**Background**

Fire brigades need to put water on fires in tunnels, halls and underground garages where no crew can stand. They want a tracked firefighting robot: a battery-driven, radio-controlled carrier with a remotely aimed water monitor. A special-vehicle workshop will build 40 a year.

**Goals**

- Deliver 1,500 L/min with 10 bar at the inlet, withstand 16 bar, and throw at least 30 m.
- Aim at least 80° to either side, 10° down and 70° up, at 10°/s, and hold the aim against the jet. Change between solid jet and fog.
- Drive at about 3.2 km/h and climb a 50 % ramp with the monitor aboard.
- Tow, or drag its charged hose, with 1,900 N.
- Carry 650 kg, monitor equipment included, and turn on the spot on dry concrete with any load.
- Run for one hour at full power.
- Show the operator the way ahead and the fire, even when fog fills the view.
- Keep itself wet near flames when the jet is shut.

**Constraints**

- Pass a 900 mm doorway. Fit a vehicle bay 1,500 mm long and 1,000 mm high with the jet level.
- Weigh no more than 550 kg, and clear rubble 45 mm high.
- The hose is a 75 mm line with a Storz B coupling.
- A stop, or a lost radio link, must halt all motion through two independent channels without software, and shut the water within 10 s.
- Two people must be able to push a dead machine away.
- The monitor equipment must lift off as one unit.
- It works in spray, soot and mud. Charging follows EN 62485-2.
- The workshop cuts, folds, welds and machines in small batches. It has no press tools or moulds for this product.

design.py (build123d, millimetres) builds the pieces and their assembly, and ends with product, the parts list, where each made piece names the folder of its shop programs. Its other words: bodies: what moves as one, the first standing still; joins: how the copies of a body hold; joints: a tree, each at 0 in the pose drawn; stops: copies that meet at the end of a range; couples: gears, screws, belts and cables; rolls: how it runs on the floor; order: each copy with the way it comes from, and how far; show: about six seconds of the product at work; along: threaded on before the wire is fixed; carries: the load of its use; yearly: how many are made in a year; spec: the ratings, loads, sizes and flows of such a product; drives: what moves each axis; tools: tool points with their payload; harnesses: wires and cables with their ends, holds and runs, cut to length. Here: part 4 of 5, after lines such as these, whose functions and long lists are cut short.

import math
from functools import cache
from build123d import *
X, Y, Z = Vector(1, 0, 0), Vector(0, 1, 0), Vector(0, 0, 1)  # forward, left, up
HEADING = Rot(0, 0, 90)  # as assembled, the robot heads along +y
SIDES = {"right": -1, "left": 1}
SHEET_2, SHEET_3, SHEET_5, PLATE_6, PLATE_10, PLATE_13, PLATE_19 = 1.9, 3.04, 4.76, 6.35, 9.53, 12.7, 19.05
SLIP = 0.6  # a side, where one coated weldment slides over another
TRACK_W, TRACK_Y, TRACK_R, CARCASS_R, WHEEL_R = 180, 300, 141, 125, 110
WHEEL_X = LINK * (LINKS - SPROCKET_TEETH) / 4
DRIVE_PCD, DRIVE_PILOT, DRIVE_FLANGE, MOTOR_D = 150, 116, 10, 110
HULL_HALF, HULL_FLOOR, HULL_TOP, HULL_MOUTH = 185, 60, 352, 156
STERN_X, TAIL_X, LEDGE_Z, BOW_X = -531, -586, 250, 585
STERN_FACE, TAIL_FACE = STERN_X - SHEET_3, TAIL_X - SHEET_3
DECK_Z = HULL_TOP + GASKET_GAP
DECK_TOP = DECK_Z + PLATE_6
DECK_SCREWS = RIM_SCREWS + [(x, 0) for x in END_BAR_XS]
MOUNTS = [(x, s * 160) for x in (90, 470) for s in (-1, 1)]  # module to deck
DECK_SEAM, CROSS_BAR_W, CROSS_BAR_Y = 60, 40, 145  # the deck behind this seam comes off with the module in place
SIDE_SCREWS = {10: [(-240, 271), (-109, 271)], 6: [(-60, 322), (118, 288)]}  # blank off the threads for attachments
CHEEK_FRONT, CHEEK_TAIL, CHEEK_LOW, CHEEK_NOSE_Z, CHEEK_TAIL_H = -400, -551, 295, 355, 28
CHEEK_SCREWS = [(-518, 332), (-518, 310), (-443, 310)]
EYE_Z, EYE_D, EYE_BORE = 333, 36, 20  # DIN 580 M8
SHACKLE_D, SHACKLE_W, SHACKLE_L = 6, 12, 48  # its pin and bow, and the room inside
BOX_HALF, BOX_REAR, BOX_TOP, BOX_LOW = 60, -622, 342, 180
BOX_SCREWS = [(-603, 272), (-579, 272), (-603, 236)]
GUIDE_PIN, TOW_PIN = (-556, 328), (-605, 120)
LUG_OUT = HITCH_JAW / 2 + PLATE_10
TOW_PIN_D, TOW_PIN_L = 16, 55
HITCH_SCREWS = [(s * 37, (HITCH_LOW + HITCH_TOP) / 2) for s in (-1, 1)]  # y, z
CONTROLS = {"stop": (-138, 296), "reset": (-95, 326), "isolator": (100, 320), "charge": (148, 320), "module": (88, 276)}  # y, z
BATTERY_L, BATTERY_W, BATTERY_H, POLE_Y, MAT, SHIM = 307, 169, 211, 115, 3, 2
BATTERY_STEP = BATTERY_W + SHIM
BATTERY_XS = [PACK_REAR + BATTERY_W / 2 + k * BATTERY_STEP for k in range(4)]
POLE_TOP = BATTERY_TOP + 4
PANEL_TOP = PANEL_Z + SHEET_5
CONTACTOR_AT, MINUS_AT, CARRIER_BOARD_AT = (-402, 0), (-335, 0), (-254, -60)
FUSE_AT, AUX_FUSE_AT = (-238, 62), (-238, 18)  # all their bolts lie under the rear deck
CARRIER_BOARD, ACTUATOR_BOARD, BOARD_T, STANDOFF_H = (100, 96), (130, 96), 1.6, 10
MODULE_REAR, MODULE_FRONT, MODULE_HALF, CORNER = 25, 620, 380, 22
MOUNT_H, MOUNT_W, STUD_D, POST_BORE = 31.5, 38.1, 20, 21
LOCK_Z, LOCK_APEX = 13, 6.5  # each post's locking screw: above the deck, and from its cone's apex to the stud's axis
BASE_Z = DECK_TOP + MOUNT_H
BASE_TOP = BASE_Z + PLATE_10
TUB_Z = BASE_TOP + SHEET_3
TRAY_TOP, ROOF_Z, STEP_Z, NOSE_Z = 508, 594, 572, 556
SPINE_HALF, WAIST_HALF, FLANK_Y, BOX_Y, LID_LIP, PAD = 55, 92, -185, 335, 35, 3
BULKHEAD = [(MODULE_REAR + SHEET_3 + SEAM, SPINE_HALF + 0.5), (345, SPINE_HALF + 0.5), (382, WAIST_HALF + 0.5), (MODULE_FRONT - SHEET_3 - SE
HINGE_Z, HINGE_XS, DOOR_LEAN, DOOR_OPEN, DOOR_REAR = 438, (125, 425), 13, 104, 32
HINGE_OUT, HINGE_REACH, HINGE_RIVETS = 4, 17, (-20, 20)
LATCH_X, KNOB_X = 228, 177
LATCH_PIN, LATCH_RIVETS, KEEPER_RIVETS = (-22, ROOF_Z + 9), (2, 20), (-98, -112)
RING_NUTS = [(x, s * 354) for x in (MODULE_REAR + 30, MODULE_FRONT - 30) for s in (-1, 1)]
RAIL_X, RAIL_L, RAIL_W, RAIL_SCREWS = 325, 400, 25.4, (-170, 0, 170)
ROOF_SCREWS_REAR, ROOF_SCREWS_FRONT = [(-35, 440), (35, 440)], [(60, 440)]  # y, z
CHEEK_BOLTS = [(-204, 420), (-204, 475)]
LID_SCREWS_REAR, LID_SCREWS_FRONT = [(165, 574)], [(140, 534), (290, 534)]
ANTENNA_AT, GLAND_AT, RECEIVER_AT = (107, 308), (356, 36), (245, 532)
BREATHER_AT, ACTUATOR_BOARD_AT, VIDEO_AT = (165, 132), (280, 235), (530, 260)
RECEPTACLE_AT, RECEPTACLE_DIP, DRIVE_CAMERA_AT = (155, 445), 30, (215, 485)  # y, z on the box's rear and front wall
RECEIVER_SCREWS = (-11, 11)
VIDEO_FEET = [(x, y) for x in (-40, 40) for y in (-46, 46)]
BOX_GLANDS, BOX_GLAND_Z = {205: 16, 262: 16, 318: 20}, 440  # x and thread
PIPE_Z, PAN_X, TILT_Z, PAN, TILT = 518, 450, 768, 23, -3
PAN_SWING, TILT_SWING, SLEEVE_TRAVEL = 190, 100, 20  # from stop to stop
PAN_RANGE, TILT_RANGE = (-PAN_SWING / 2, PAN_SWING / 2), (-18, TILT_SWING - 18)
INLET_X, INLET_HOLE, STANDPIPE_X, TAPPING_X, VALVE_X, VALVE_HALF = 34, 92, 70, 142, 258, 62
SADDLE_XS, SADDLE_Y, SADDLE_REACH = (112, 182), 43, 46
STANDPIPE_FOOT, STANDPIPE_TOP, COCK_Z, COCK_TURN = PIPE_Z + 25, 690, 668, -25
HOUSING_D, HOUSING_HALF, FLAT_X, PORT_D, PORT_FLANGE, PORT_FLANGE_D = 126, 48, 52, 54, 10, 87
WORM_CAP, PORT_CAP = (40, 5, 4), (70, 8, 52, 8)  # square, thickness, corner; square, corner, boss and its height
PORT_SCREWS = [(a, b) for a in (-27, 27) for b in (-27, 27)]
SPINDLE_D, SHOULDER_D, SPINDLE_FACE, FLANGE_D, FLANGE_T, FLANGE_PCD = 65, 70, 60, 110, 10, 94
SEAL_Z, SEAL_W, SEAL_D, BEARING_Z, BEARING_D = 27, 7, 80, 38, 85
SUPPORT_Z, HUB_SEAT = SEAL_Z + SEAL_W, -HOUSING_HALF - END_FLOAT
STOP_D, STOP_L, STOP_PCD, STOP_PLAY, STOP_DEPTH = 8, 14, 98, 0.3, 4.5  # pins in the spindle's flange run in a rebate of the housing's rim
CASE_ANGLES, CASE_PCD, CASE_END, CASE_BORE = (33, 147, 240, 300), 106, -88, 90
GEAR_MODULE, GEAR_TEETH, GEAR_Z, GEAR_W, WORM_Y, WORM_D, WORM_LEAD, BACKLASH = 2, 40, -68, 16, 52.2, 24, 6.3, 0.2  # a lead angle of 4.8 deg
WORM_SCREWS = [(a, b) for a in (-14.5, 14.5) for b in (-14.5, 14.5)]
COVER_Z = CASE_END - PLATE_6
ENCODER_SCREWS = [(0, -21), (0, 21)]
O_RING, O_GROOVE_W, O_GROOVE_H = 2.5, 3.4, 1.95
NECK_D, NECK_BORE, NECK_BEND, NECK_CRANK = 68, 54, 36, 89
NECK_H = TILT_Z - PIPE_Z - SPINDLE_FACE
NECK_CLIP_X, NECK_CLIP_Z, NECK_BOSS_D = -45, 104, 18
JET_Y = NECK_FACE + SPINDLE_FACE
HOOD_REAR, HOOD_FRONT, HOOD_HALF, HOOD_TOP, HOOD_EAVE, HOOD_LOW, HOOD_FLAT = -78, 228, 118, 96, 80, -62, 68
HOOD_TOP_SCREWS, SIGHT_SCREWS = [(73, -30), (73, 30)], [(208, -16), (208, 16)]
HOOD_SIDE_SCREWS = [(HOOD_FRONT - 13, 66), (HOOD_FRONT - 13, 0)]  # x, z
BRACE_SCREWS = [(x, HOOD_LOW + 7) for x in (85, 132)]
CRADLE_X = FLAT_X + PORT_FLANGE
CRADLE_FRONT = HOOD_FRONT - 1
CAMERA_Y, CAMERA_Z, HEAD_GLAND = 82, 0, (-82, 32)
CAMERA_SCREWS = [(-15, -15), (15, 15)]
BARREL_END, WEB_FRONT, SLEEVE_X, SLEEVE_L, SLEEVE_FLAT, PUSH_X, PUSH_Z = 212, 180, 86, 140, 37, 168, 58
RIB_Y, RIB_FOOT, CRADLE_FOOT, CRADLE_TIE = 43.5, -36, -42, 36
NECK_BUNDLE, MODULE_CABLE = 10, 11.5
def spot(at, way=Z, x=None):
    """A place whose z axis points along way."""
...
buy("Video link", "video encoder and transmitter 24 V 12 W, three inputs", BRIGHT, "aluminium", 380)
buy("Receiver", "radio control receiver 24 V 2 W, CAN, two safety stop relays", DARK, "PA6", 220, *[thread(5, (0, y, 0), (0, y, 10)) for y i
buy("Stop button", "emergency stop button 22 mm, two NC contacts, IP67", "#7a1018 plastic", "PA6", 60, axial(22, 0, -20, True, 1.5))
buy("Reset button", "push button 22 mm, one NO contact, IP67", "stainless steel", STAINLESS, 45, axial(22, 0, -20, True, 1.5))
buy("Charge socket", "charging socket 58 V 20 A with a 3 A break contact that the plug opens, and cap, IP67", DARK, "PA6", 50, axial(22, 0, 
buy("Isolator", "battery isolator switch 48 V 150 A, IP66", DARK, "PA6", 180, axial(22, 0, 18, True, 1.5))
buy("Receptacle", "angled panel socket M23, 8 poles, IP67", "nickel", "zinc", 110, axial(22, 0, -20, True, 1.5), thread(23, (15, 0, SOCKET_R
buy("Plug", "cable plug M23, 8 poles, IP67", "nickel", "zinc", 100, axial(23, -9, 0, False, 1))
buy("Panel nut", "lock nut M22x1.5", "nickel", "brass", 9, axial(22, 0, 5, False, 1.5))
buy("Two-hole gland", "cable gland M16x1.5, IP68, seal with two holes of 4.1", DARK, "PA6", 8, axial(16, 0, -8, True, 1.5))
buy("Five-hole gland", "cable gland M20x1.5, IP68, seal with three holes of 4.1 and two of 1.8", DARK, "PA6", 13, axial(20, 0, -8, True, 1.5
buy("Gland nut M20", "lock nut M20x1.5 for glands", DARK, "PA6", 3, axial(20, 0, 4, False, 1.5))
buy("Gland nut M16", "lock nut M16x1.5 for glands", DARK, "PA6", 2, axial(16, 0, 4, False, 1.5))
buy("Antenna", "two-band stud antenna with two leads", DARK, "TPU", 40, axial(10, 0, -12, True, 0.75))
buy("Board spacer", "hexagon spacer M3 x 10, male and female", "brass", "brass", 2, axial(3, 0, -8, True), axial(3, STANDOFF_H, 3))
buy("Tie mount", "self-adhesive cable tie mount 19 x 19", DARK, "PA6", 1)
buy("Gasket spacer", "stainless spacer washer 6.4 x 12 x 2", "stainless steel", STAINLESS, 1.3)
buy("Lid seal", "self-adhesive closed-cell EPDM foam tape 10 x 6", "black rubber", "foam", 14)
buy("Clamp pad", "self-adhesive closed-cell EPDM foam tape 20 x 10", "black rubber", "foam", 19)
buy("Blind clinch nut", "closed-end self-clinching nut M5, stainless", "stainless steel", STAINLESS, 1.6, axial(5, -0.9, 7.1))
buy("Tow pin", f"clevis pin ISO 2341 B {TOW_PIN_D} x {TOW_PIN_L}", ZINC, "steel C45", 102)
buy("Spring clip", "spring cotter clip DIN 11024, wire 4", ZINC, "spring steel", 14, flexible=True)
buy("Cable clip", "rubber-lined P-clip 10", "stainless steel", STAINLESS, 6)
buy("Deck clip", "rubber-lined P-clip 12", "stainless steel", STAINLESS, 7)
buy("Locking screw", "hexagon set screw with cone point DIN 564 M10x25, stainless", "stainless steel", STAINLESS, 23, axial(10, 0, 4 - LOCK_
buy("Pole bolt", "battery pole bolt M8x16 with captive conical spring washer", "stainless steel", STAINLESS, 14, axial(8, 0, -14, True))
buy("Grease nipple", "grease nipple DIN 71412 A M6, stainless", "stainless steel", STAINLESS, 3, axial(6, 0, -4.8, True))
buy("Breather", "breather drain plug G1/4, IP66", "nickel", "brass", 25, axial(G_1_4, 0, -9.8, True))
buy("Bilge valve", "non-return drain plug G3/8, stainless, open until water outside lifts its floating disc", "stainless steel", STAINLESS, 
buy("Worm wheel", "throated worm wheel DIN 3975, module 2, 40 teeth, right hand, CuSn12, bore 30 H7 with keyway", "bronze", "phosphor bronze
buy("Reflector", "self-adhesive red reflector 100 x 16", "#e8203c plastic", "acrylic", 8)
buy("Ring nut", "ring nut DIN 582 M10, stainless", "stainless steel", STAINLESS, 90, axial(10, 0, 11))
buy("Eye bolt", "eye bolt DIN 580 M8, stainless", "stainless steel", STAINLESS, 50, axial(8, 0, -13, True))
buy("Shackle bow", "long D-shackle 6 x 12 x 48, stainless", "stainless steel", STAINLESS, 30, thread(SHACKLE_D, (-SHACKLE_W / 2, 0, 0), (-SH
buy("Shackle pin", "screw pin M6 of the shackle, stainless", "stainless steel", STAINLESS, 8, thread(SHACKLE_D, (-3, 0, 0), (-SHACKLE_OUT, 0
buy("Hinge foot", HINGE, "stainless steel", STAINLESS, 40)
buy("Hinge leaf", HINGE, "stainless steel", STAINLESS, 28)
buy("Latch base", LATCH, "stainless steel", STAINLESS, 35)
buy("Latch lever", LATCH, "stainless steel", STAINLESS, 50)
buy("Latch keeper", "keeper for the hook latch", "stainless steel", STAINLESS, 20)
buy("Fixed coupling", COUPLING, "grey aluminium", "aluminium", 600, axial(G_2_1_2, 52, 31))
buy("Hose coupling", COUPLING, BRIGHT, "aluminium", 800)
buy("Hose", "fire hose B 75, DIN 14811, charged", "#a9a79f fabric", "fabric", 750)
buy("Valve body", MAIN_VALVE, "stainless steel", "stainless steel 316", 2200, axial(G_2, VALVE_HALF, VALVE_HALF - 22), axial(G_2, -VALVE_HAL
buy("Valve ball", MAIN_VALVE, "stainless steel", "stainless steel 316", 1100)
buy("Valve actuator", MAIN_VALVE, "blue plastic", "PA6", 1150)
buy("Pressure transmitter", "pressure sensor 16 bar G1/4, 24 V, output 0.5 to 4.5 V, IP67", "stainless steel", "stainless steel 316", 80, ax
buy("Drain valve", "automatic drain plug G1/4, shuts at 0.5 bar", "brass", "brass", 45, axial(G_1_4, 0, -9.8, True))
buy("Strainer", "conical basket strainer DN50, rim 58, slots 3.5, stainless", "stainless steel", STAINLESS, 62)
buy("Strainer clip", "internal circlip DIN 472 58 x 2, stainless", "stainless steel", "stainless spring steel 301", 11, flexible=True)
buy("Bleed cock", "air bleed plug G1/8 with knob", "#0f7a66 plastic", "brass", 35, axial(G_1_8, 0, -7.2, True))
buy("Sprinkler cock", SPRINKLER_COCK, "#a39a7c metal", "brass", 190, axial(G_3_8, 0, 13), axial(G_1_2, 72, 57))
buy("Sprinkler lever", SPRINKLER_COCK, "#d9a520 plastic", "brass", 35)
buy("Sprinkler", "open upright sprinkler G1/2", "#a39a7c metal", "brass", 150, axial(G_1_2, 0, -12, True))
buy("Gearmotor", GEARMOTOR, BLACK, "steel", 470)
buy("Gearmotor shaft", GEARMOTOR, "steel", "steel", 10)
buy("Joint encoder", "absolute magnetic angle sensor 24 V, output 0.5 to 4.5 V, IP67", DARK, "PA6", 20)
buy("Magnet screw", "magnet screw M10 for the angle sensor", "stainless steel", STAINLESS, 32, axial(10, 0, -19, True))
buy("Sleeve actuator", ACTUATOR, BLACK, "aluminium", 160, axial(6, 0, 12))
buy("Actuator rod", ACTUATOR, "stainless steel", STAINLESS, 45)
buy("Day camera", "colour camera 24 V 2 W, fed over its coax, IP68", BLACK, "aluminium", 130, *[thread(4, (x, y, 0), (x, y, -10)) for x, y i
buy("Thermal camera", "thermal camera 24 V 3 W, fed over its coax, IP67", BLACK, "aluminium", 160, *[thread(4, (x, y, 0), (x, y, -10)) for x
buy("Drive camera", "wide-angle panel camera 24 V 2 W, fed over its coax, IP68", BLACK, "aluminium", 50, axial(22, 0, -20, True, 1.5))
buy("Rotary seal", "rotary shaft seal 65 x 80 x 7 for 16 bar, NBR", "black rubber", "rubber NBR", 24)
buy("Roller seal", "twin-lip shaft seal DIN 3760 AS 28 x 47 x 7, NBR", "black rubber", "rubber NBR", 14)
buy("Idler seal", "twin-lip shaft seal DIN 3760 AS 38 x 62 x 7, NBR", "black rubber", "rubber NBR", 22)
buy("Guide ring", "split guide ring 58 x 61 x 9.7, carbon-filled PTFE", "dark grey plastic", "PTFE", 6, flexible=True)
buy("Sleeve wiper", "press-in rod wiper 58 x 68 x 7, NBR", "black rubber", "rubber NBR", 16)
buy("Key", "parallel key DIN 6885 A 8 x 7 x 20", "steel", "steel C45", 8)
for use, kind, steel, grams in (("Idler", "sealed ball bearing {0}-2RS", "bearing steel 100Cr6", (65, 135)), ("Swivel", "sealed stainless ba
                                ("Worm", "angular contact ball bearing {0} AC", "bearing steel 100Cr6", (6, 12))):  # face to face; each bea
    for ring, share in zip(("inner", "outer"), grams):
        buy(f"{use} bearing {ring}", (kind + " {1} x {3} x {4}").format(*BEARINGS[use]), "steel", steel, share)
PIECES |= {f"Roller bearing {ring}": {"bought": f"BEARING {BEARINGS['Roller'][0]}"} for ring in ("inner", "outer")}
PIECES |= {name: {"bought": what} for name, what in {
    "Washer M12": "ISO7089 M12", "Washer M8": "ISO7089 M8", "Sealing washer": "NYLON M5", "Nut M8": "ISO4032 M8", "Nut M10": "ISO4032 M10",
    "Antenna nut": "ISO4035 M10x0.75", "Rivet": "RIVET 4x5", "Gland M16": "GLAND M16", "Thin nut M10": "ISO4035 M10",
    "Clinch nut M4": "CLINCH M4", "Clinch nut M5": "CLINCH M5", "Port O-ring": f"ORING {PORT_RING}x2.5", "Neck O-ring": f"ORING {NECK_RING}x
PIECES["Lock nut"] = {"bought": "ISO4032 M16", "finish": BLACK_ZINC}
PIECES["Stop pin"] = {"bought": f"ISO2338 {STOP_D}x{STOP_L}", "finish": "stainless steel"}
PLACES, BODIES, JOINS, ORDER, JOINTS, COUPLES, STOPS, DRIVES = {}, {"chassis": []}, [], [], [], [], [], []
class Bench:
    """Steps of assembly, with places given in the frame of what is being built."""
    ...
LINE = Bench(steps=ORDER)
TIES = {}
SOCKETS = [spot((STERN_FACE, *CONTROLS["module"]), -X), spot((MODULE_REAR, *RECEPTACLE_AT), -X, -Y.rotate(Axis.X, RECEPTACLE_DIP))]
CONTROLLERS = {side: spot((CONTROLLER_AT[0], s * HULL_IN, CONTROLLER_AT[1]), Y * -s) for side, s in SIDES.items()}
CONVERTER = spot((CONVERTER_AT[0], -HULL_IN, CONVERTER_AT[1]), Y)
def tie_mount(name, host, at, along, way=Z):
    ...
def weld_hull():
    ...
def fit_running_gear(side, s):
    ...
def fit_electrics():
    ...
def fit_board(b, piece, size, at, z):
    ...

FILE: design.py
def close_hull():
    b, front = LINE, Bench()
    plate = front.put("Front deck", Pos(0, 0, DECK_Z))
    front.several("Module post", [Pos(x, y, DECK_TOP) * Rot(0, 0, 180 * (y < 0)) for x, y in MOUNTS], weld=plate)
    b.put("Cross bar", Pos(DECK_SEAM, 0, HULL_TOP))
    b.screws("Sunk screw M5x12", [(DECK_SEAM, s * CROSS_BAR_Y, HULL_TOP) for s in (-1, 1)], Z)
    b.put("Deck gasket", Pos(0, 0, HULL_TOP))
    b.several("Gasket spacer", [Pos(p) for p in lifted(DECK_SCREWS, HULL_TOP)])
    b.take(front, "front deck")
    b.put("Deck", Pos(0, 0, DECK_Z))
    b.screws("Sunk screw M6x20", lifted(DECK_SCREWS, DECK_TOP), Z)
    PIECES["Sunk screw M6x20"]["finish"] = GREY
    clips = [Pos(0, 0, DECK_TOP) * place for place in DECK_CLIP_PLACES]  # hold the module cable's loop above the track
    b.several("Deck clip", clips)
    b.screws("Button screw M5x8", [place.position + Z * 2 for place in clips], Z)
    r = Bench()
    shell = r.put("Rear box shell")
    for s in (-1, 1):
        r.put("Rear box side", Pos(0, s * (BOX_HALF - SHEET_5 / 2), 0), Y * s, weld=shell)
    box = Bench()
    box.take(r, "rear box weldment")
    g = Bench(spot((GUIDE_PIN[0], 0, GUIDE_PIN[1]), Y))
    g.put("Guide pin")
    for n, z in enumerate((-36.5, 0, 36.5), 1):
        g.put("Guide roller", Pos(0, 0, z), Z, 120, f"guide roller {n}")
        g.joint(f"guide roller {n}", "chassis", f"guide roller {n}", (0, 0, z), Z)
    box.take(g, "hose guide")
    for s in (-1, 1):
        box.screws("Button screw M6x16", [(GUIDE_PIN[0], s * BOX_HALF, GUIDE_PIN[1])], Y * s)
    b.take(box, "rear box", -X, 130)
    for s in (-1, 1):
        b.screws("Button screw M8x16", [(x, s * BOX_HALF, z) for x, z in BOX_SCREWS], Y * s)
        b.put("Deck cheek", Pos(0, y := s * (HULL_HALF + PLATE_19 / 2), 0), Y * s)
        b.screws("Button screw M8x35", [(x, s * (HULL_HALF + PLATE_19), z) for x, z in CHEEK_SCREWS], Y * s)
        eye = b.put("Eye bolt", spot((CHEEK_TAIL, y, EYE_Z), -X, Z), -X, 20)
        hung = spot((CHEEK_TAIL - EYE_D / 2, y, EYE_Z - EYE_BORE / 2 - SHACKLE_L - SHACKLE_D / 2), -Z, Y * s)
        b.put("Shackle bow", hung, -X, linked=eye)
        b.put("Shackle pin", hung, Y * s, 40)
        for d, length in ((10, 10), (6, 8)):
            b.screws(f"Button screw M{d}x{length}", [(x, s * HULL_HALF, z) for x, z in SIDE_SCREWS[d]], Y * s)
    PIECES["Button screw M10x10"]["finish"] = BLACK_ZINC
    b.put("Reflector", spot((BOX_REAR, 0, 306), -X), -X, glue=shell)
    hitch = Bench()
    foot = hitch.put("Hitch plate", Pos(TAIL_FACE, 0, 0))
    hitch.several("Hitch lug", [Pos(0, s * (LUG_OUT - PLATE_10 / 2), 0) for s in (-1, 1)], -X, weld=foot)
    b.take(hitch, "hitch", -X)
    b.screws("Button screw M10x25", [(TAIL_FACE - PLATE_10, y, z) for y, z in HITCH_SCREWS], -X)
    slope = (X - Z).normalized()
    pin = b.put("Tow pin", spot((TOW_PIN[0], -LUG_OUT, TOW_PIN[1]), -Y, slope), -Y, TOW_PIN_L + 10)
    b.put("Spring clip", spot((TOW_PIN[0], CLIP_AT - LUG_OUT, TOW_PIN[1]), Y, slope), slope, 35, snap=pin)

def fit_module_base():
    t = Bench()
    floor = t.put("Module floor", Pos(0, 0, BASE_TOP))
    box = t.put("Box wall", travel=220, weld=floor)
    bulkhead = t.put("Box bulkhead", travel=220, weld=[floor, box])
    t.put("Box rim", weld=[box, bulkhead])
    t.put("Left tray wall", travel=220, weld=floor)
    tray = t.put("Tray wall", travel=220, weld=[floor, box])
    t.put("Sill", travel=220, weld=[floor, tray])
    m = Bench()
    base = m.put("Base plate", Pos(0, 0, BASE_Z))
    for s in (-1, 1):
        m.put("Side rail", Pos(RAIL_X, y := s * (MODULE_HALF + 3 - RAIL_W / 2), BASE_Z), -Z)
        m.screws("Sunk screw M6x16", [(RAIL_X + x, y, BASE_Z - PLATE_10) for x in RAIL_SCREWS], -Z)
    m.take(t, "tub")
    m.screws("Button screw M10x25", lifted(RING_NUTS, TUB_Z), Z)
    m.several("Ring nut", [spot((x, y, BASE_Z), -Z) * Rot(0, 0, -45 if (x > RAIL_X) != (y > 0) else 45) for x, y in RING_NUTS], -Z)
    m.several("Module stud", [Pos(p) for p in lifted(MOUNTS, TUB_Z)], Z, 250, glue=base)  # with retaining compound, which seals them
    m.put("Breather", spot((*BREATHER_AT, BASE_Z), -Z), -Z)
    m.put("Receptacle", SOCKETS[1], -X)
    m.put("Panel nut", spot((ROOF_REAR, *RECEPTACLE_AT), X), [X * 40, Z * 180])
    for x, d in BOX_GLANDS.items():
        m.put({16: "Two-hole gland", 20: "Five-hole gland"}[d], spot((x, BULKHEAD[0][1] + SHEET_3, BOX_GLAND_Z), Y), [Y * 40, Z * 190])
        m.put(f"Gland nut M{d}", spot((x, BULKHEAD[0][1], BOX_GLAND_Z), -Y), -Y, 20)
    m.several("Blind clinch nut", [spot((ROOF_REAR, y, z), X) for y, z in LID_SCREWS_REAR], [X * 30, Z * 60], press=box)
    m.several("Blind clinch nut", [spot((ROOF_FRONT, y, z), -X) for y, z in LID_SCREWS_FRONT], [X * -30, Z * 90], press=box)
    b = LINE
    b.take(m, "module base")
    for k, (x, y) in enumerate(MOUNTS, 1):
        out = Y * math.copysign(1, y)
        lock = Bench(spot((x, y, DECK_TOP + LOCK_Z), out))
        lock.put("Locking screw", Pos(0, 0, LOCK_APEX + LOCK_TIP / 2 + LOCK_SCREW_L))
        lock.put("Thin nut M10", Pos(0, 0, MOUNT_W / 2), -Z, 25)
        b.take(lock, f"module lock {k}", out, 25)
    fit_board(b, "Actuator board", ACTUATOR_BOARD, ACTUATOR_BOARD_AT, TUB_Z)
    b.put("Video link", Pos(*VIDEO_AT, TUB_Z), Z, 220)
    b.screws("Cap screw M4x16", lifted(VIDEO_FEET, TUB_Z + FOOT, VIDEO_AT), Z)
    b.put("Drive camera", spot((MODULE_FRONT, *DRIVE_CAMERA_AT), X), X)  # sees the ground ahead from under the fog, wherever the head points
    b.put("Panel nut", spot((ROOF_FRONT, *DRIVE_CAMERA_AT), -X), [X * -50, Z * 140])
    for name, at, along in (("valve", (205, -5), -Y), ("angle", (330, 0), X), ("video", (410, 260), X), ("radio", (165, 290), -X), ("sensor", (175, -80), -Y), ("socket", (135, 190), -X)):
        tie_mount(f"{name} tie", floor, (*at, TUB_Z), along)
    tie_mount("aerial tie", box, (330, BOX_Y - SHEET_3, 500), X, -Y)
    b.put("Receiver", spot((ROOF_REAR, *RECEIVER_AT), X), X, 30)
    b.screws("Button screw M5x12", [(MODULE_REAR, RECEIVER_AT[0], RECEIVER_AT[1] + a) for a in RECEIVER_SCREWS], -X, washers=True)


WORM_AT = Vector(0, WORM_Y, GEAR_Z)


def on_worm(turn):
    return spot(WORM_AT, X, -Y) * Rot(0, 0, GEAR_TEETH * turn % 360)


def build_swivel(name, frame, outer, inner, turn, cover, ends):
    """A wet joint with its worm gear: the housing is on body outer, the spindle on body inner, turned so far against it."""
    b, worm_body = Bench(frame, outer), f"{name} worm"
    housing = b.put("Swivel housing")

    def seal(way):
        b.put("Rotary seal", spot(way * SEAL_Z, way), way, press=housing)
        b.put("Seal support", spot(way * SUPPORT_Z, way), way)

    turning, shaft = Rot(0, 0, turn), Bench(frame, inner)
    spindle = shaft.put("Spindle", turning)
    pins = shaft.several("Stop pin", [turning * Pos(p) for p in lifted(circle(STOP_PCD, STOP_ANGLES[name]), HOUSING_HALF - STOP_DEPTH + 0.5)], press=spindle)
    STOPS.extend({"joint": name, "at": end, "between": [pin, housing]} for end, pin in zip(ends, (pins[0], pins[-1])))
    shaft.bearing("Swivel", (0, 0, HOUSING_HALF), -Z, spindle, housing, (inner, outer), 140)
    seal(Z)
    b.take(shaft, f"{name} spindle", Z, 140)
    seal(-Z)
    b.bearing("Swivel", (0, 0, -BEARING_Z), -Z, spindle, housing, (inner, outer))
    b.put("Key", turning * Pos(KEY_FLOOR, 0, KEY_Z), X.rotate(Axis.Z, turn), 12, inner)
    wheel = b.put("Worm wheel", turning * Pos(0, 0, GEAR_Z), -Z, body=inner)
    b.put("Wheel washer", Pos(0, 0, GEAR_Z - GEAR_W / 2), -Z, body=inner)
    b.put("Magnet screw", spot((0, 0, GEAR_Z - GEAR_W / 2 - 4), -Z), -Z, body=inner)
    case = b.put("Gear case", way=-Z)
    b.step([worm := b.copy("Worm", on_worm(turn), worm_body)], X, 110, lead=WORM_LEAD, at=b.at(*WORM_AT))
    for s in (-1, 1):
        b.bearing("Worm", WORM_AT + X * s * WORM_SEAT, X * s, worm, case, (worm_body, outer), 20)
    b.put("Worm cap", spot(WORM_AT - X * FLAT_X, -X), -X)
    cap_face = WORM_AT - X * (FLAT_X + WORM_CAP[1])
    b.screws("Cap screw M4x12", [cap_face + (0, y, z) for y, z in WORM_SCREWS], -X)
    b.put("Grease nipple", spot(cap_face, -X), -X, 20)
    for s in (-1, 1):
        b.put("Port O-ring", spot((s * (FLAT_X - O_GROOVE_H + O_RING / 2), 0, 0), X * s), X * s, 15)
    b.put(cover, Pos(0, 0, COVER_Z), -Z)
    b.screws("Cap screw M6x55", lifted(CASE_SCREWS, COVER_Z), -Z)
    b.put("Joint encoder", spot((0, 0, COVER_Z), -Z), -Z)
    b.screws("Cap screw M4x10", lifted(ENCODER_SCREWS, COVER_Z - FOOT), -Z)
    b.put("Port cap", spot((-FLAT_X, 0, 0), -X), -X)
    b.screws("Cap screw M6x20", [(-FLAT_X - PORT_FLANGE, y, z) for y, z in PORT_SCREWS], -X)
    b.joint(worm_body, outer, worm_body, WORM_AT, X)
    COUPLES.append({"follows": worm_body, "drive": name, "ratio": GEAR_TEETH if outer == "chassis" else -GEAR_TEETH, "between": [worm, wheel]})
    return b


def fit_gearmotor(name, swivel, turn, steps):
    b = Bench(swivel.frame, swivel.body, steps)
    b.step(motor := [b.copy("Gearmotor", spot(WORM_AT + X * FLAT_X, X)), b.copy("Gearmotor shaft", on_worm(turn) * Pos(0, 0, FLAT_X), f"{name} worm")], X)
    b.screws("Cap screw M4x12", [WORM_AT + (FLAT_X + 5, y, z) for y, z in WORM_SCREWS], X)
    DRIVES.append({"joint": name, "by": motor, "rated": 45, "peak": 60, "speed": 12})  # the worm locks itself; peak at the bridge's current limit


def fit_waterway():
    b = LINE
    b.joint("pan", "chassis", "turret", (PAN_X, 0, STEP_Z), Z, range=(ends := [end - PAN for end in PAN_RANGE]))
    w = Bench()
    pipe = w.put("Inlet pipe", spot((INLET_X, 0, PIPE_Z), X))
    for x in SADDLE_XS:
        w.put("Pipe saddle", Pos(x, 0, 0) * Rot(0, 0, 180), X, 180, weld=pipe)
    p = Bench()
    p.take(swivel := build_swivel("pan", Pos(PAN_X, 0, PIPE_Z) * Rot(0, 0, 180), "chassis", "turret", PAN - 180, "Pedestal plate", ends), "pan unit")
    p.put("Outlet pipe", spot((PAN_X - FLAT_X, 0, PIPE_Z), -X), -X)
    p.screws("Cap screw M6x20", [(PAN_X - FLAT_X - PORT_FLANGE, y, PIPE_Z + z) for y, z in PORT_SCREWS], -X)
    _, actuator, ball = p.unit({"Valve body": None, "Valve actuator": None, "Valve ball": "valve ball"}, spot((VALVE_X, 0, PIPE_Z), X), -X, 120)
    fit_gearmotor("pan", swivel, PAN - 180, p.steps)  # after the valve, whose actuator sweeps its place while it is screwed on
    p.take(w, "inlet weldment", -X)
    p.several("Drain valve", [spot((x, 0, PIPE_Z - r), -Z) for x, r in ((TAPPING_X, 35), (MONITOR_DRAIN_X, OUTLET_D / 2))], -Z, 20)
    p.put("Strainer", spot((INLET_X + STRAINER_Z, 0, PIPE_Z), X), -X, 170)
    p.put("Strainer clip", spot((INLET_X + STRAINER_Z - STRAINER_RIM - 0.1, 0, PIPE_Z), -X), -X, 20, snap=pipe)
    b.several("Pedestal post", [Pos(p) for p in lifted(PEDESTAL_HOLES, TUB_Z)])
    b.take(p, "waterway", Z, 220)
    b.screws("Cap screw M8x40", lifted(PEDESTAL_HOLES, PIPE_Z + CASE_END), Z, washers=True)
    b.screws("Cap screw M8x20", lifted(SADDLE_HOLES, TUB_Z + PLATE_6), Z, washers=True, travel=190)
    b.put("Pressure transmitter", spot((TAPPING_X, -35, PIPE_Z), -Y), -Y, 20)
    b.joint("valve", "chassis", "valve ball", (VALVE_X, 0, PIPE_Z), Y, range=[0, 90])
    DRIVES.append({"joint": "valve", "by": [actuator, ball], "rated": 40, "peak": 50, "speed": 15})


def close_module():
    b, r = LINE, Bench()
    roof = r.put("Roof")
    cheek = r.put("Roof cheek", way=-Y, weld=roof)
    ledge = r.put("Door ledge", Pos(0, 0, ROOF_Z - SHEET_3), -Y, weld=roof)
    r.several("Clinch nut M4", [spot(p, -Z) for p in lifted(COLLAR_SCREWS, STEP_Z - SHEET_3, (PAN_X, 0))], -Z, 10, press=roof)
    r.several("Clinch nut M5", [spot((ROOF_REAR + SHEET_3, y, z), X) for y, z in ROOF_SCREWS_REAR], X, 10, press=roof)
    for points, sheet in ((ROOF_SCREWS_FRONT, roof), (CHEEK_BOLTS, cheek)):
        r.several("Clinch nut M5", [spot((ROOF_FRONT - SHEET_3, y, z), -X) for y, z in points], -X, 10, press=sheet)
    r.step(latch := [r.copy("Latch base", Pos(LATCH_X, LATCH_PIN[0], ROOF_Z)), r.copy("Latch lever", Pos(LATCH_X, *LATCH_PIN), "latch")])
    r.several("Rivet", [Pos(LATCH_X, y, ROOF_Z + 2) for y in LATCH_RIVETS], Z, 15)
    r.put("Gland M16", Pos(*GLAND_AT, STEP_Z))
    r.put("Gland nut M16", spot((*GLAND_AT, STEP_Z - SHEET_3), -Z), -Z, 15)
    b.take(r, "roof", Z, 220)
    b.screws("Button screw M5x10", [(MODULE_REAR, y, z) for y, z in ROOF_SCREWS_REAR], -X)
    b.screws("Button screw M5x10", [(MODULE_FRONT, y, z) for y, z in ROOF_SCREWS_FRONT + CHEEK_BOLTS], X)
    b.put("Collar", Pos(PAN_X, 0, STEP_Z))
    b.screws("Button screw M4x10", lifted(COLLAR_SCREWS, STEP_Z + 5, (PAN_X, 0)), Z)

    d = Bench(body="door")
    panel = d.put("Door panel", DOOR)
    cap = d.put("Door cap", way=Y, weld=panel)
    keeper = d.put("Latch keeper", Pos(LATCH_X, 0, ROOF_Z))
    d.several("Rivet", [Pos(LATCH_X, y, ROOF_Z + 2) for y in KEEPER_RIVETS], Z, 15)
    face = Bench(DOOR, "door", d.steps)
    face.put("Door knob", spot((KNOB_X, 0, KNOB_UP), -Y), -Y)
    face.screws("Button screw M5x10", [(KNOB_X, SHEET_3, KNOB_UP)], Y)
    for x in HINGE_XS:
        face.step([d.copy("Hinge foot", Pos(x, FLANK_Y - HINGE_OUT, HINGE_Z), "chassis"), face.copy("Hinge leaf", Pos(x, -HINGE_OUT, 0))], -Y)
    face.several("Rivet", [spot((x + a, -2, HINGE_REACH), -Y) for x in HINGE_XS for a in HINGE_RIVETS], -Y, 15)
    b.take(d, "door", -Y, 130, aside={latch[1]: [0, 0, 12]})  # the latch is swung open, not lifted
    b.several("Rivet", [spot((x + a, FLANK_Y - 2, HINGE_Z - HINGE_REACH), -Y) for x in HINGE_XS for a in HINGE_RIVETS], -Y, 15)
    b.joint("latch", "chassis", "latch", (LATCH_X, *LATCH_PIN), -X, range=[0, 170], holds_by=latch)
    b.joint("door", "chassis", "door", (LATCH_X, FLANK_Y - HINGE_OUT, HINGE_Z), X, range=[0, DOOR_OPEN], after={"latch": 90}, holds_by=[latch[1], keeper])
    STOPS.extend([{"joint": "door", "at": 0, "between": [cap, ledge]}, {"joint": "door", "at": DOOR_OPEN, "between": [keeper, "Tray wall-1"]}])

    up = Pos(STANDPIPE_X, 0, 0)
    b.put("Standpipe", up * Pos(0, 0, STANDPIPE_FOOT) * Rot(0, 0, COCK_TURN - 90))
    b.put("Bleed cock", up * Rot(0, 0, COCK_TURN) * spot((STANDPIPE_HEX / 2, 0, COCK_Z), X), X.rotate(Axis.Z, COCK_TURN))
    b.put("Riser tube", up * Pos(0, 0, STANDPIPE_TOP - 10))
    foot = SPRINKLER_Z - 72
    b.step(cock := [b.copy("Sprinkler cock", up * Pos(0, 0, foot)), b.copy("Sprinkler lever", up * Pos(0, 0, foot + 42), "sprinkler lever")])
    b.put("Sprinkler", up * Pos(0, 0, SPRINKLER_Z) * Rot(0, 0, -30))
    b.joint("sprinkler cock", "chassis", "sprinkler lever", (STANDPIPE_X, 0, foot + 42), Y, range=[0, 90], holds_by=cock)
    _, tail = b.unit({"Fixed coupling": None, "Hose coupling": None}, spot((INLET_X - 32, 0, PIPE_Z), X), -X, 60)
    b.put("Hose", Pos(INLET_X - 82, 0, PIPE_Z), -X, crimp=tail)  # bound on with wire


NECK = Bench(Pos(PAN_X, 0, PIPE_Z + SPINDLE_FACE) * Rot(0, 0, PAN), "turret", ORDER)
HEAD = Bench(NECK.frame * Pos(0, 0, NECK_H) * Rot(0, -TILT, 0), "head", ORDER)


def fit_monitor():
    n = Bench(NECK.frame, "turret")
    n.put("Neck")
    for end in NECK_ENDS:
        Bench(n.frame * end, "turret", n.steps).put("Neck O-ring", Pos(0, 0, O_RING / 2 - O_GROOVE_H), Z, 15)
    NECK.take(n, "neck")
    HEAD.joint("tilt", "turret", "head", (0, 0, 0), -Y, range=(ends := [end - TILT for end in TILT_RANGE]))
    Bench(n.frame * NECK_ENDS[0], "turret", ORDER).screws("Cap screw M6x20", lifted(FLANGE_SCREWS, -FLANGE_T), -Z)
    swivel = build_swivel("tilt", HEAD.frame * spot((0, JET_Y, 0), -Y), "head", "turret", -TILT, "Gear cover", ends)
    fit_gearmotor("tilt", swivel, -TILT, swivel.steps)
    HEAD.take(swivel, "tilt unit", Y, 40)
    Bench(n.frame * NECK_ENDS[1], "turret", ORDER).screws("Cap screw M6x20", lifted(FLANGE_SCREWS, -FLANGE_T), -Z)
    NECK.put("Cable clip", spot((NECK_CLIP_X, -NECK_CRANK, NECK_CLIP_Z), -X, Z) * Rot(0, 0, 180), -X)
    NECK.screws("Button screw M5x8", [(NECK_CLIP_X - 2, -NECK_CRANK, NECK_CLIP_Z)], -X)

    h, c, w = HEAD, Bench(HEAD.frame, "head"), Bench(HEAD.frame, "head")
    h.put("Nozzle barrel", spot((FLAT_X, JET_Y, 0), X), X)
    cradle = w.put("Cradle")
    w.several("Cradle rib", [Pos(0, JET_Y + s * RIB_Y, 0) for s in (-1, 1)], -Z, 170, weld=cradle)
    c.take(w, "cradle weldment")
    c.several("Clinch nut M4", [spot(p, -Z) for p in lifted(HOOD_TOP_SCREWS + SIGHT_SCREWS, HOOD_TOP - SHEET_3 - SHEET_2)], -Z, 10, press=cradle)
    for s, piece in ((-1, "Day camera"), (1, "Thermal camera")):
        c.several("Clinch nut M4", [spot((x, s * (HOOD_HALF - SHEET_3 - SHEET_2), z), Y * -s) for x, z in HOOD_SIDE_SCREWS], Y * -s, 8, press=cradle)
        c.put(piece, spot((CRADLE_FRONT - SHEET_2, s * CAMERA_Y, CAMERA_Z), X), -X, 30)
        c.screws("Button screw M4x10", [(CRADLE_FRONT, s * CAMERA_Y + y, CAMERA_Z + z) for y, z in CAMERA_SCREWS], X)
    actuator = c.unit({"Sleeve actuator": None, "Actuator rod": "sleeve"}, spot((CRADLE_X + SHEET_2, JET_Y, PUSH_Z), X), -Z, 130)
    c.screws("Button screw M6x12", [(CRADLE_X, JET_Y, PUSH_Z)], -X)
    c.put("Gland M16", spot((CRADLE_X + SHEET_2, *HEAD_GLAND), X), X, 20)
    c.put("Gland nut M16", spot((CRADLE_X, *HEAD_GLAND), -X), -X, 20)
    h.take(c, "cradle", X, 180)
    h.screws("Cap screw M6x20", [(CRADLE_X + SHEET_2, JET_Y + y, z) for y, z in PORT_SCREWS], X, travel=190)
    g = Bench(HEAD.frame * spot((SLEEVE_X, JET_Y, 0), X), "sleeve")
    sleeve = g.put("Nozzle sleeve")
    g.put("Sleeve O-ring", Pos(0, 0, SLEEVE_GROOVE[1] + O_GROOVE_W / 2))
    for (_, z, _), way in zip(GUIDE_GROOVES, (-Z, Z)):
        g.put("Guide ring", Pos(0, 0, z + 0.1), way, snap=sleeve)
    g.put("Sleeve wiper", way=-Z, press=sleeve)
    h.take(g, "sleeve", X, 150)
    h.screws("Cap screw M5x35", [(PUSH_X, JET_Y, PUSH_Z + 7)], Z, "sleeve")
    h.put("Baffle", spot((WEB_FRONT, JET_Y, 0), X), X, 100)
    h.put("Hood", travel=170)
    h.screws("Button screw M4x8", lifted(HOOD_TOP_SCREWS, HOOD_TOP), Z)
    u = Bench(HEAD.frame, "head")
    brace = u.put("Hood brace")
    for s in (-1, 1):
        u.several("Clinch nut M4", [spot((x, s * (HOOD_HALF - SHEET_3 - SHEET_2), z), Y * -s) for x, z in BRACE_SCREWS], Y * -s, 8, press=brace)
    h.take(u, "hood brace", -Z, 25)
    for s in (-1, 1):
        h.screws("Button screw M4x8", [(x, s * HOOD_HALF, z) for x, z in HOOD_SIDE_SCREWS + BRACE_SCREWS], Y * s)
    h.put("Sight", Pos(SIGHT_SCREWS[0][0], 0, HOOD_TOP))
    h.screws("Sunk screw M4x12", lifted(SIGHT_SCREWS, HOOD_TOP + SHEET_5), Z)
    h.joint("sleeve", "head", "sleeve", (SLEEVE_X, JET_Y, 0), X, "slide", range=[0, SLEEVE_TRAVEL])
    DRIVES.append({"joint": "sleeve", "by": actuator, "rated": 300, "peak": 400, "speed": 5})


def finish():
    b, lid = LINE, Bench()
    b.put("Lid seal", glue="Box rim-1")
    sheet = lid.put("Lid")
    lid.put("Lid rib", way=-Z, weld=sheet)
    lid.put("Lid pad", Pos(0, 0, ROOF_Z + SHEET_3), glue=sheet)
    lid.put("Antenna", Pos(*ANTENNA_AT, ROOF_Z + SHEET_3))
    lid.put("Antenna nut", spot((*ANTENNA_AT, ROOF_Z), -Z), -Z)
    b.take(lid, "lid", [Z * 60, Y * 200])
    b.screws("Button screw M5x12", [(LID_REAR, y, z) for y, z in LID_SCREWS_REAR], -X)
    b.several("Sealing washer", [spot((MODULE_FRONT + SLIP - 0.5, y, z), X) for y, z in LID_SCREWS_FRONT], -Z, 20)
    b.screws("Button screw M5x12", [(LID_FRONT, y, z) for y, z in LID_SCREWS_FRONT], X)
    for socket in SOCKETS:
        b.put("Plug", socket * spot((SOCKET_MOUTH, 0, SOCKET_RISE), X), socket.x_axis.direction, 12)


weld_hull()
for side, s in SIDES.items():
    fit_running_gear(side, s)
fit_electrics()
close_hull()
fit_module_base()
fit_waterway()
close_module()
fit_monitor()
finish()


# ---------------------------------------------------------------- Wiring
# Rails. Each fuse stands where the wire gets thinner, and is rated below it; no rail is tied to the hull.
#   48 V, 70 A      four batteries in series > 100 A fuse > isolator > contactor > both motor controllers; silicone, 25 mm2 (132 A) and 16 mm2 (100 A)
#   48 V, 16 A      charge socket > 20 A fuse on the main fuse's bar > batteries; 4 mm2 (23 A)
#   48 V, 1 A       isolator > 3 A fuse > the charge socket's break contact > carrier board > the controllers' key inputs, which feed their logic
#                   and precharge their DC links. With a charger plugged in the controllers are dead and the brakes stay shut.
#                   The board closes the contactor once both report 90 % of the pack's volts, and reads its auxiliary contact back.
#   24 V, 10 A      isolator > 10 A fuse > converter > carrier board > 8 A fuse > module cable > actuator board
#   24 V, 50 mA     actuator board > a resettable fuse for each sensor
#   3.3 V, 0.5 A    a regulator on each board, for its logic only
# Stop chain, two channels without software, both wholly inside the hull: stop button (STOP) > latching relay K1, which the reset button
# pulls in (ARMED) > relay K2 or K3. The carrier board reads every stage, and keeps the contactor open if the channels disagree.
#   channel 1 (COIL_24V)            feeds the contactor's coil                   "Stop and reset", "Contactor coil"
#   channel 2 (RUN)                 enables the motor controllers                "Stop and reset", "... bus"
# The module cable carries only coil currents, channel 1 on plus and channel 2 on minus: a crush that joins its cores drops one of them.
#   RADIO_1, RADIO_2                hold K2 and K3 through the receiver's safety relays, which open on the handset's stop or 0.5 s without a link
#   ENABLE_1, ENABLE_2              hold two force-guided relays in series ahead of the monitor's bridges. The actuator board checks that both
#                                   have dropped before each start, and once they have closed it ramps the bridges' supply up at 1.7 A.
# Loads and inputs
#   track motors, 35 A              motor controllers, 40 A, 80 A peak           "... motor"
#   their brakes, encoders, Halls   the controllers' brake outputs and inputs    "... brake and encoder"
#   pan, tilt motors, 2.2 A         bridges U5, U6, limited to 2.9 A             "Pan", "Head"
#   sleeve, 0.4 A                   bridge U7, limited to 0.9 A                  "Head"
#   valve, 1.3 A                    bridge U4, limited to 1.9 A                  "Valve and pressure"
#                                   It is open only while fed: after a stop, a blown fuse or a cut cable it shuts in 6 s, on 180 of its own 400 J.
#   angle and pressure sensors      analogue inputs of the actuator board        "Pan", "Head", "Valve and pressure"
#                                   Screened leads; each input is divided, filtered and clamped, and bears 24 V. Outside 0.5 to 4.5 V a lead
#                                   is broken or shorted, and only its own axis stops.
#   cameras                         the video link, which feeds them over coax   "Head", "Drive camera"
# All that gets wet has a jacketed lead with a moulded plug, and its own hole in the seal of a gland of the equipment box.
HARNESSES = []


def end(on, by, at, out, bench=LINE, row=None, **more):
    return {"on": on, "by": by, "at": bench.at(*at), "out": bench.way(Vector(out).normalized()), **({"row": bench.way(row)} if row else {}), **more}


def pole(on, unit_at, at, high, out, size=6):
    """A cable lug on a unit of the equipment panel."""
    return end(on, f"ring M{size}", lifted([at], PANEL_TOP + high, unit_at)[0], out, row=Z)


def plugged(on, place, socket, high):
    kind, x, y = socket
    return end(on, kind, (x, y, high + SOCKET_H), Z, Bench(place), Y)


def cups(k):
    """The eight solder cups behind an M23 socket."""
    socket = Bench(SOCKETS[k - 1])
    return end(f"Receptacle-{k}", "solder", (0, 0, -20), -Z, socket, pins={str(n): socket.at(x, y, -20) for n, (x, y) in enumerate(circle(14, range(0, 360, 45)), 1)})


def wet_plug(copy):
    piece, number = copy.rsplit("-", 1)
    kind, _, at, way = WET_SOCKETS[piece]
    return end(copy, kind, Vector(at) + way * SOCKET_H, way, Bench(HEADING.inverse() * PLACES[piece][int(number) - 1]))


def on_board(name, ref, **more):
    return {"board": f"{name} board-1", "ref": ref, **more}


def hold(at, along, bench=LINE, **by):
    return {**by, "at": bench.at(*at), "along": bench.way(Vector(along).normalized())}


def tied(d, *names):
    """Holds on the named tie mounts, for a bundle d across."""
    return {name: hold((0, 0, TIE_H + d / 2), X, TIES[name][1], tie=TIES[name][0]) for name in names}


def run(*via, **more):
    """Ends, holds, free lengths and points."""
    return {"via": [LINE.at(*item) if isinstance(item, tuple) else item for item in via], **more}


def cores(a, b, size, nets, first=(1, 1)):
    """Wires between successive pins of two ends; nets are (net, colour, amps)."""
    return [[net, f"{a}.{first[0] + k}", f"{b}.{first[1] + k}", f"{size} {colour}", amps] for k, (net, colour, amps) in enumerate(nets)]


def wet_lead(a, first, b, nets):
    """A moulded M8 lead, from successive pins to its pins 1, 3 and 4 (IEC 61076-2)."""
    pins = {"1": "brown", "3": "blue", "4": "black"}
    return {"kind": "3x0.25 PUR robot cable", "d": 4.1, "from": a, "to": b,
            "cores": [[net, str(first + k), pin, pins[pin], amps] for k, ((net, _, amps), pin) in enumerate(zip(nets, pins))]}


def sensor_lead(a, first, b, signal):
    """A screened M8 lead; the screen goes from the board's ground to the sensor's case, on pin 2."""
    *nets, (screen, _, _) = sensor(signal)
    plain = wet_lead(a, first, b, nets)
    return plain | {"kind": "3x0.14 screened PUR robot cable", "cores": plain["cores"] + [[screen, str(first + len(nets)), "2", "screen", 0]]}


def coax(a, b, **more):
    return {"kind": "coax RG178", "d": 1.8, "from": a, "to": b, **more}


def harness(name, after, ends, runs, wires=(), holds=None, cables=()):
    HARNESSES.append({"name": name, "after": after, "ends": ends, "holds": holds or {}, "runs": runs, "wires": list(wires), "cables": list(cables)})


def lead(name, after, a, b, size, nets, *via, holds=None, **more):
    """A harness without branches."""
    harness(name, after, {"a": a, "b": b}, [run("a", *via, "b", **more)], cores("a", "b", size, nets), holds)


def motor_pair(name, amps):
    return [(f"{name}_A", "red", amps), (f"{name}_B", "blue", amps)]


def sensor(net):
    return [(f"{net}_24V", "orange", 0.02), ("GND", "black", 0.02), (net, "white", 0.01), ("GND", "screen", 0)]


CAN = [("CANH", "yellow", 0.05), ("CANL", "green", 0.05)]
RADIO = [("RADIO_1", "brown", 0.03), ("RADIO_2", "violet", 0.03)]
MODULE_LINK = [("MODULE_24V", "red", 7), ("GND", "black", 7), *RADIO, ("ENABLE_1", "grey", 0.03), ("ENABLE_2", "white", 0.03), *CAN]
RECEIVER_LINK = [("CTL_24V", "red", 0.1), ("GND", "black", 0.1), ("RADIO_PLUS", "grey", 0.03), RADIO[0], ("RADIO_MINUS", "white", 0.03), RADIO[1], *CAN]

def wire_hull():
    last, heavy, branch, plus = "Pole bolt-1", "25 mm2 silicone", "16 mm2 silicone", lambda net: [(net, "red", 70)]
    battery = lambda k, y, out: end(f"Battery-{k + 1}", "ring M8", (BATTERY_XS[k], y, POLE_TOP), out, row=Z)
    fuse = lambda key, out: pole("Main fuse-1", FUSE_AT, FUSE_POLES[key], FUSE_H, out)
    contactor = lambda k, out: pole("Contactor-1", CONTACTOR_AT, CONTACTOR_POLES[k], CONTACTOR_H, out)
    minus = lambda k, out: pole("Minus bar-1", MINUS_AT, MINUS_POLES[k], MINUS_H, out)
    aux = lambda key, out: pole("Fuse block-1", AUX_FUSE_AT, AUX_POLES[key], FUSE_H, out)
    isolator = lambda s, out: end("Isolator-1", "ring M6", (STERN_X + ISOLATOR_H, CONTROLS["isolator"][0] + s * ISOLATOR_POLE, CONTROLS["isolator"][1]), out, row=X)
    behind = lambda piece, key, by: end(piece, by, (STERN_FACE + 34, *CONTROLS[key]), X, row=Y)
    for k, s in enumerate((-1, 1, -1)):
        lead(f"Battery link {k + 1}", last, battery(k, s * POLE_Y, X), battery(k + 1, s * POLE_Y, -X), heavy, plus(f"LINK_{k + 1}"), 165, (BATTERY_XS[k] + BATTERY_STEP / 2, s * POLE_Y, POLE_TOP + 26))
    lead("Battery plus", last, battery(0, POLE_Y, -X), fuse("in", (1, 1, 0)), heavy, plus("BAT"), 178, (-150, 115, 285))
    lead("Battery minus", last, battery(3, POLE_Y, (-3, -1, 0)), minus(2, (4, -1, 0)), heavy, [("GND", "black", 70)],
         150, (380, 80, 318), "bar 0", 146, "bar 1", 146, "bar 2", 146, "bar 3", 260, (-200, 5, 312), (-265, -8, 275), holds=tied(9, *[f"bar {k}" for k in range(4)]))
    lead("Fuse to isolator", last, fuse("main", (-4, 1, 0)), isolator(1, -Z), heavy, plus("FUSED"), 109, "main tie", 175, (-450, 92, 250), holds=tied(9, "main tie"))
    lead("Isolator to contactor", last, isolator(-1, -Y), contactor(0, -X), heavy, plus("SWITCHED"), 125)
    for k, (side, s) in enumerate(SIDES.items(), 1):
        controller, wall = f"Motor controller-{k}", Bench(CONTROLLERS[side])
        to_plus, to_minus, to_bus = {"right": (195, 145, 155), "left": (295, 185, 225)}[side]
        socket = lambda key: plugged(controller, wall.frame, CONTROLLER_SOCKETS[key], CONTROLLER_H - 4)
        bolt = lambda key, out: end(controller, "ring M6", (*CONTROLLER_POLES[key], CONTROLLER_H), out, wall, Z)
        lead(f"{side.title()} plus", last, contactor(1, (1, 2 * s, 0)), bolt("B+", X), branch, [("DRIVE", "red", 35)], to_plus, (-335, s * 75, 280), (-285, s * 118, 250 - 14 * s))
        lead(f"{side.title()} minus", last, minus(3 * (s > 0), Y * s), bolt("B-", X), branch, [("GND", "black", 35)], to_minus, (-325, s * 90, 240), (-285, s * 122, 240 + 14 * s))
        phases = {"U": "yellow", "V": "green", "W": "blue"}
        harness(f"{side.title()} motor", "Converter-1",
                {"motor": end(f"Motor stator-{k}", "lead", (-WHEEL_X, s * 130, TRACK_R + MOTOR_D / 2), Z, row=Y, pitch=8), **{p: bolt(p, -X) for p in phases}},
                [run("motor", length, p) for p, length in zip(phases, (90, 95, 115)[::s])], [[p, f"motor.{n}", f"{p}.1", f"10 mm2 flex {colour}", 35] for n, (p, colour) in enumerate(phases.items(), 1)])
        signals = [("+5V", "red"), ("GND", "black"), ("A", "white"), ("B", "grey"), ("HALL_U", "yellow"), ("HALL_V", "green"), ("HALL_W", "blue")]
        harness(f"{side.title()} brake and encoder", last,
                {"plug": socket("motor"), "brake": end(f"Motor brake-{k}", "lead", (-WHEEL_X, s * 54, TRACK_R + 50), Z), "encoder": end(f"Motor encoder-{k}", "lead", (-WHEEL_X, s * 27, TRACK_R + 29), Z)},
                [run("plug", 110, "y", cover="braid"), run("y", 75, "brake"), run("y", 95, "encoder")],
                cores("plug", "brake", "AWG20 flex", motor_pair("BRAKE", 0.6)), {"y": hold((-420, s * 50, 238), -X)},
                [{"kind": "7x0.14 screened cable", "d": 5, "from": "plug", "to": "encoder", "cores": [[net, str(n + 2), str(n), colour, 0.05] for n, (net, colour) in enumerate(signals, 1)]}])
        lead(f"{side.title()} bus", last, on_board("Carrier", f"J{2 + k}", keyed="length"), socket("bus"), "AWG22 flex",
             [("KEY", "orange", 0.5), ("GND", "black", 0.05), ("RUN", "violet", 0.05), *CAN], to_bus, (-325, -25 + s * 75, 290), cover="twisted")
    harness("Charging and key", last,
            {"socket": behind("Charge socket-1", "charge", "screw"), "fuse": fuse("charge", -X), "minus": minus(2, (-2, 1, 0)), "key fuse": aux("key", (1, -1, 0)), "plug": on_board("Carrier", "J7")},
            [run("socket", 145, (-440, 120, 310), "y", cover="braid"), run("y", 150, "fuse"), run("y", 115, "minus"),
             run("y", 150, "key", cover="twisted"), run("key", 105, "key fuse"), run("key", 80, "plug")],
            [["CHARGE", "socket.1", "fuse.1", "4 mm2 flex red", 16], ["GND", "socket.2", "minus.1", "4 mm2 flex black", 16],
             ["KEY_FUSED", "key fuse.1", "socket.3", "AWG20 flex orange", 1], ["KEY", "socket.4", "plug.1", "AWG20 flex orange", 1]],
            {"y": hold((-385, 75, 305), (2, -1, -1)), "key": hold((-250, 25, 282), (2, -1, 0))})
    lead("Converter feed", last, contactor(0, Y), aux("in", -X), branch, [("SWITCHED", "red", 7)], 190, (-385, 48, 255), (-320, 35, 255))
    converter = lambda x: end("Converter-1", "lead", (x, -37, 13), -Y, Bench(CONVERTER), X)
    harness("Converter input", last, {"unit": converter(20), "fuse": aux("converter", X), "minus": minus(1, (1, -1, 0))},
            [run("unit", 235, (-190, -120, 268), (-180, -10, 245), "fuse"), run("unit", 260, (-230, -120, 300), (-300, -40, 270), "minus")],
            [["CONVERTER", "unit.2", "fuse.1", "1.5 mm2 flex red", 6], ["GND", "unit.1", "minus.1", "1.5 mm2 flex black", 6]])
    lead("Converter output", last, on_board("Carrier", "J1"), converter(0), "AWG16 flex", [("+24V", "red", 7.5), ("GND", "black", 7.5)], 115, (-222, -125, 280))
    lead("Contactor coil", last, on_board("Carrier", "J6"), end("Contactor-1", "lead", (CONTACTOR_AT[0] + 24, -8, PANEL_TOP + 40), X), "AWG22 flex",
         [("COIL_24V", "red", 0.25), ("COIL_LOW", "blue", 0.25), ("CLOSED", "white", 0.01), ("GND", "black", 0.01)], 125, (-315, -30, 268), cover="twisted")
    harness("Stop and reset", last, {"plug": on_board("Carrier", "J5"), "stop": behind("Stop button-1", "stop", "screw"), "reset": behind("Reset button-1", "reset", "screw")},
            [run("plug", 215, (-310, -75, 310), "y", cover="braid"), run("y", 85, "stop"), run("y", 75, "reset")],
            cores("plug", "stop", "AWG22 flex", [("CTL_24V", "red", 0.3), ("STOP_1", "brown", 0.3), ("CTL_24V", "red", 0.15), ("STOP_2", "violet", 0.15)])
            + cores("plug", "reset", "AWG22 flex", [("STOP_1", "brown", 0.3), ("ARMED_1", "grey", 0.3)], (5, 1)), {"y": hold((-430, -105, 318), (-3, -1, 0))})
    lead("Module socket", last, on_board("Carrier", "J2"), cups(1), "AWG18 flex", MODULE_LINK, 400, (-260, -45, 315), (-380, 10, 320), (-460, 70, 285), cover="braid")


def wire_module():
    video = lambda key: plugged("Video link-1", Pos(*VIDEO_AT, TUB_Z), VIDEO_SOCKETS[key], VIDEO_H)
    receiver = lambda key: plugged("Receiver-1", spot((ROOF_REAR, *RECEIVER_AT), X), RECEIVER_SOCKETS[key], RECEIVER_H)
    glands = ("Two-hole gland-1", "Two-hole gland-2", "Five-hole gland-1")
    valve_gland, pan_gland, head_gland = (hold((x, BULKHEAD[0][1] + SHEET_3 + 10, BOX_GLAND_Z), -Y, by=gland) for x, gland in zip(BOX_GLANDS, glands))
    lead("Carrier socket", "Receiver-1", on_board("Actuator", "J1"), cups(2), "AWG18 flex", MODULE_LINK,
         160, (205, 235, 468), "socket tie", 110, holds=tied(9, "socket tie"), cover="braid")
    lead("Receiver", "Receiver-1", on_board("Actuator", "J5"), receiver("bus"), "AWG22 flex", RECEIVER_LINK,
         110, "radio tie", 185, holds=tied(5.5, "radio tie"), cover="twisted")
    lead("Video supply", "Receiver-1", on_board("Actuator", "J6"), video("supply"), "AWG20 flex", [("CTL_24V", "red", 0.8), ("GND", "black", 0.8)], 95, "video tie", 110, holds=tied(4, "video tie"), cover="twisted")
    harness("Drive camera", "Receiver-1", {"video": video("drive"), "camera": end("Drive camera-1", "SMA", (MODULE_FRONT - 34 - SOCKET_H, *DRIVE_CAMERA_AT), -X)},
            [run("video", 105, "camera")], cables=[coax("video", "camera", amps=0.1)])
    harness("Valve and pressure", "Pressure transmitter-1",
            {"drive": on_board("Actuator", "J2", fitted_in_place=True), "input": on_board("Actuator", "J7", fitted_in_place=True),
             "valve": wet_plug("Valve actuator-1"), "sensor": wet_plug("Pressure transmitter-1")},
            [run("drive", 85, "y"), run("input", 80, "y"), run("y", 71, "gland", 85, "valve tie"), run("valve tie", 120, "valve"),
             run("valve tie", 85, "sensor tie", 170, (150, -145, 465), "sensor")],
            holds={"y": hold((215, 135, 448), -Y), "gland": valve_gland, **tied(8, "valve tie"), **tied(4.2, "sensor tie")},
            cables=[wet_lead("drive", 1, "valve", motor_pair("VALVE", 1.3)), sensor_lead("input", 1, "sensor", "PRESSURE")])
    harness("Pan", "Pressure transmitter-1",
            {"plug": on_board("Actuator", "J3", fitted_in_place=True), "motor": wet_plug("Gearmotor-1"), "angle": wet_plug("Joint encoder-1")},
            [run("plug", 160, (270, 160, 468), "gland", 44, "y"), run("y", 110, (228, -30, 446), "motor"), run("y", 105, (280, -10, 422), "angle tie", 71, "angle")],
            holds={"gland": pan_gland, "y": hold((262, 25, 440), -Y), **tied(4.2, "angle tie")},
            cables=[wet_lead("plug", 1, "motor", motor_pair("PAN", 2.2)), sensor_lead("plug", 3, "angle", "PAN_ANGLE")])
    under_web = lambda s: hold((CRADLE_X + 4, JET_Y + s * CRADLE_TIE, CRADLE_FOOT - 3.7), Y, HEAD, tie="Cradle-1")  # stainless ties
    harness("Head", "Baffle-1",
            {"plug": on_board("Actuator", "J4", fitted_in_place=True), "day in": video("day") | {"fitted_in_place": True}, "heat in": video("heat") | {"fitted_in_place": True},
             "motor": wet_plug("Gearmotor-2"), "angle": wet_plug("Joint encoder-2"), "sleeve": wet_plug("Sleeve actuator-1"), "day": wet_plug("Day camera-1"), "heat": wet_plug("Thermal camera-1")},
            [run("plug", 105, "box"), run("day in", 255, (430, 200, 505), "box"), run("heat in", 290, (440, 190, 515), "box"),
             run("box", 47, "gland"), run("gland", 220, (328, 14, 444), (352, 30, 478), "roof", cover="sleeve"),
             run("roof", 345, NECK.at(-80, 10, 66), NECK.at(-66, -70, 48), "neck", cover="sleeve"),  # its slack lets the pan reach both stops
             run("neck", 230, HEAD.at(-44, -92, 8), "head", 20, "fork", cover="sleeve"), run("fork", 85, "sleeve"), run("fork", 75, "day"),
             run("fork", 150, HEAD.at(122, -66, 0), HEAD.at(80, -64, -38), "right", 75, "left"), run("left", 120, "heat"), run("left", 110, "angle"),
             run("left", 245, HEAD.at(150, 106, 26), HEAD.at(212, 96, 40), "motor")],
            holds={"box": hold((318, 115, BOX_GLAND_Z), -Y), "gland": head_gland, "roof": hold((*GLAND_AT, STEP_Z + 10), Z, by="Gland M16-1"),
                   "neck": hold((NECK_CLIP_X - NECK_BUNDLE / 2 - CLIP_WALL, -NECK_CRANK - CLIP_REACH, NECK_CLIP_Z), Z, NECK, by="Cable clip-1"),
                   "head": hold((CRADLE_X + 12, *HEAD_GLAND), X, HEAD, by="Gland M16-2"), "fork": hold((CRADLE_X + 32, *HEAD_GLAND), X, HEAD),
                   "right": under_web(-1), "left": under_web(1)},
            cables=[wet_lead("plug", 1, "motor", motor_pair("TILT", 2.2)), wet_lead("plug", 3, "sleeve", motor_pair("SLEEVE", 0.4)), sensor_lead("plug", 5, "angle", "TILT_ANGLE"),
                    coax("day in", "day", amps=0.15), coax("heat in", "heat", amps=0.15)])
    harness("Antenna leads", "Receiver-1", {"antenna": end("Antenna-1", "lead", (*ANTENNA_AT, ROOF_Z + SHEET_3 - 12), -Z), "radio": receiver("antenna"), "video": video("antenna")},
            [run("antenna", 160, (140, 300, 520), "radio"), run("antenna", 285, (190, 315, 490), "aerial tie", 195, "video")],
            holds=tied(2, "aerial tie"), cables=[coax("antenna", key) for key in ("radio", "video")])

    # The module's cable curls over the deck and loops round the left cheek to the rear wall.
    plugs = {key: end(f"Receptacle-{k}", "M23 8", (SOCKET_MOUTH + PLUG_L, 0, SOCKET_RISE), X, Bench(socket), drawn=f"Plug-{k}") for k, key, socket in zip((1, 2), ("carrier", "module"), SOCKETS)}
    curl = [(-22, 35, 380), *lifted([(-75, -29), (-133, -85), (-209, -117), (-286, -108), (-338, -73), (-365, -14)], DECK_TOP + 6)]
    loop = [(-336, 225, 368), (-354, 308, 355), (-417, 352, 340), (-500, 350, 320), (-565, 305, 302), (-570, 235, 284)]
    clips = {f"clip {k}": hold((0, CLIP_REACH, DECK_TOP + MODULE_CABLE / 2 + CLIP_WALL), X, Bench(place), by=f"Deck clip-{k}") for k, place in enumerate(DECK_CLIP_PLACES, 1)}
    harness("Module cable", "Plug-2", plugs, [run("module", 665, *curl, "clip 1", 56.4, "clip 2", 530, *loop, "carrier")], holds=clips,
            cables=[{"kind": "8x0.5 screened PUR cable, twisted pairs", "d": MODULE_CABLE, "from": "carrier", "to": "module",
                     "cores": [[net, str(k), str(k), colour + " 1.5 mm2" * (amps > 1), amps] for k, (net, colour, amps) in enumerate(MODULE_LINK, 1)]}])


wire_hull()
wire_module()


def copies(name, shape):
    return [place * shape for place in PLACES[name]]


if __name__ == "__main__":
    assembly = Compound(children=[
        *copies("Hull tub", make_hull_tub()),  # Hull tub
        *copies("Battery stop", make_battery_stop()),  # Battery stop
        *copies("Battery bulkhead", make_battery_bulkhead()),  # Battery bulkhead
        *copies("Nut M8", make_nut(8, 13, 6.8)),  # Nut M8
        *copies("Nut M10", make_nut(10, 16, NUT_M10_H)),  # Nut M10
        *copies("Panel post", make_panel_post()),  # Panel post
        *copies("Nut block", make_nut_block()),  # Nut block
        *copies("End bar", make_end_bar()),  # End bar
        *copies("Splash wall", make_splash_wall()),  # Splash wall
        *copies("Rear wall", make_rear_wall()),  # Rear wall
        *copies("Front wall", make_front_wall()),  # Front wall
        *copies("Vent shield", make_vent_shield()),  # Vent shield
        *copies("Cross bar seat", make_cross_bar_seat()),  # Cross bar seat
        *copies("Cross bar", make_cross_bar()),  # Cross bar
        *copies("Sunk screw M5x12", make_screw("ISO10642", 5, 12)),  # Sunk screw M5x12
        *copies("Cheek doubler", make_cheek_doubler()),  # Cheek doubler
        *copies("Drive plate", make_drive_plate()),  # Drive plate
        *copies("Lashing rail", make_lashing_rail()),  # Lashing rail
        *copies("Rear box bracket", make_rear_box_bracket()),  # Rear box bracket
        *copies("Hitch doubler", make_hitch_doubler()),  # Hitch doubler
        *copies("Hitch plate", make_hitch_plate()),  # Hitch plate
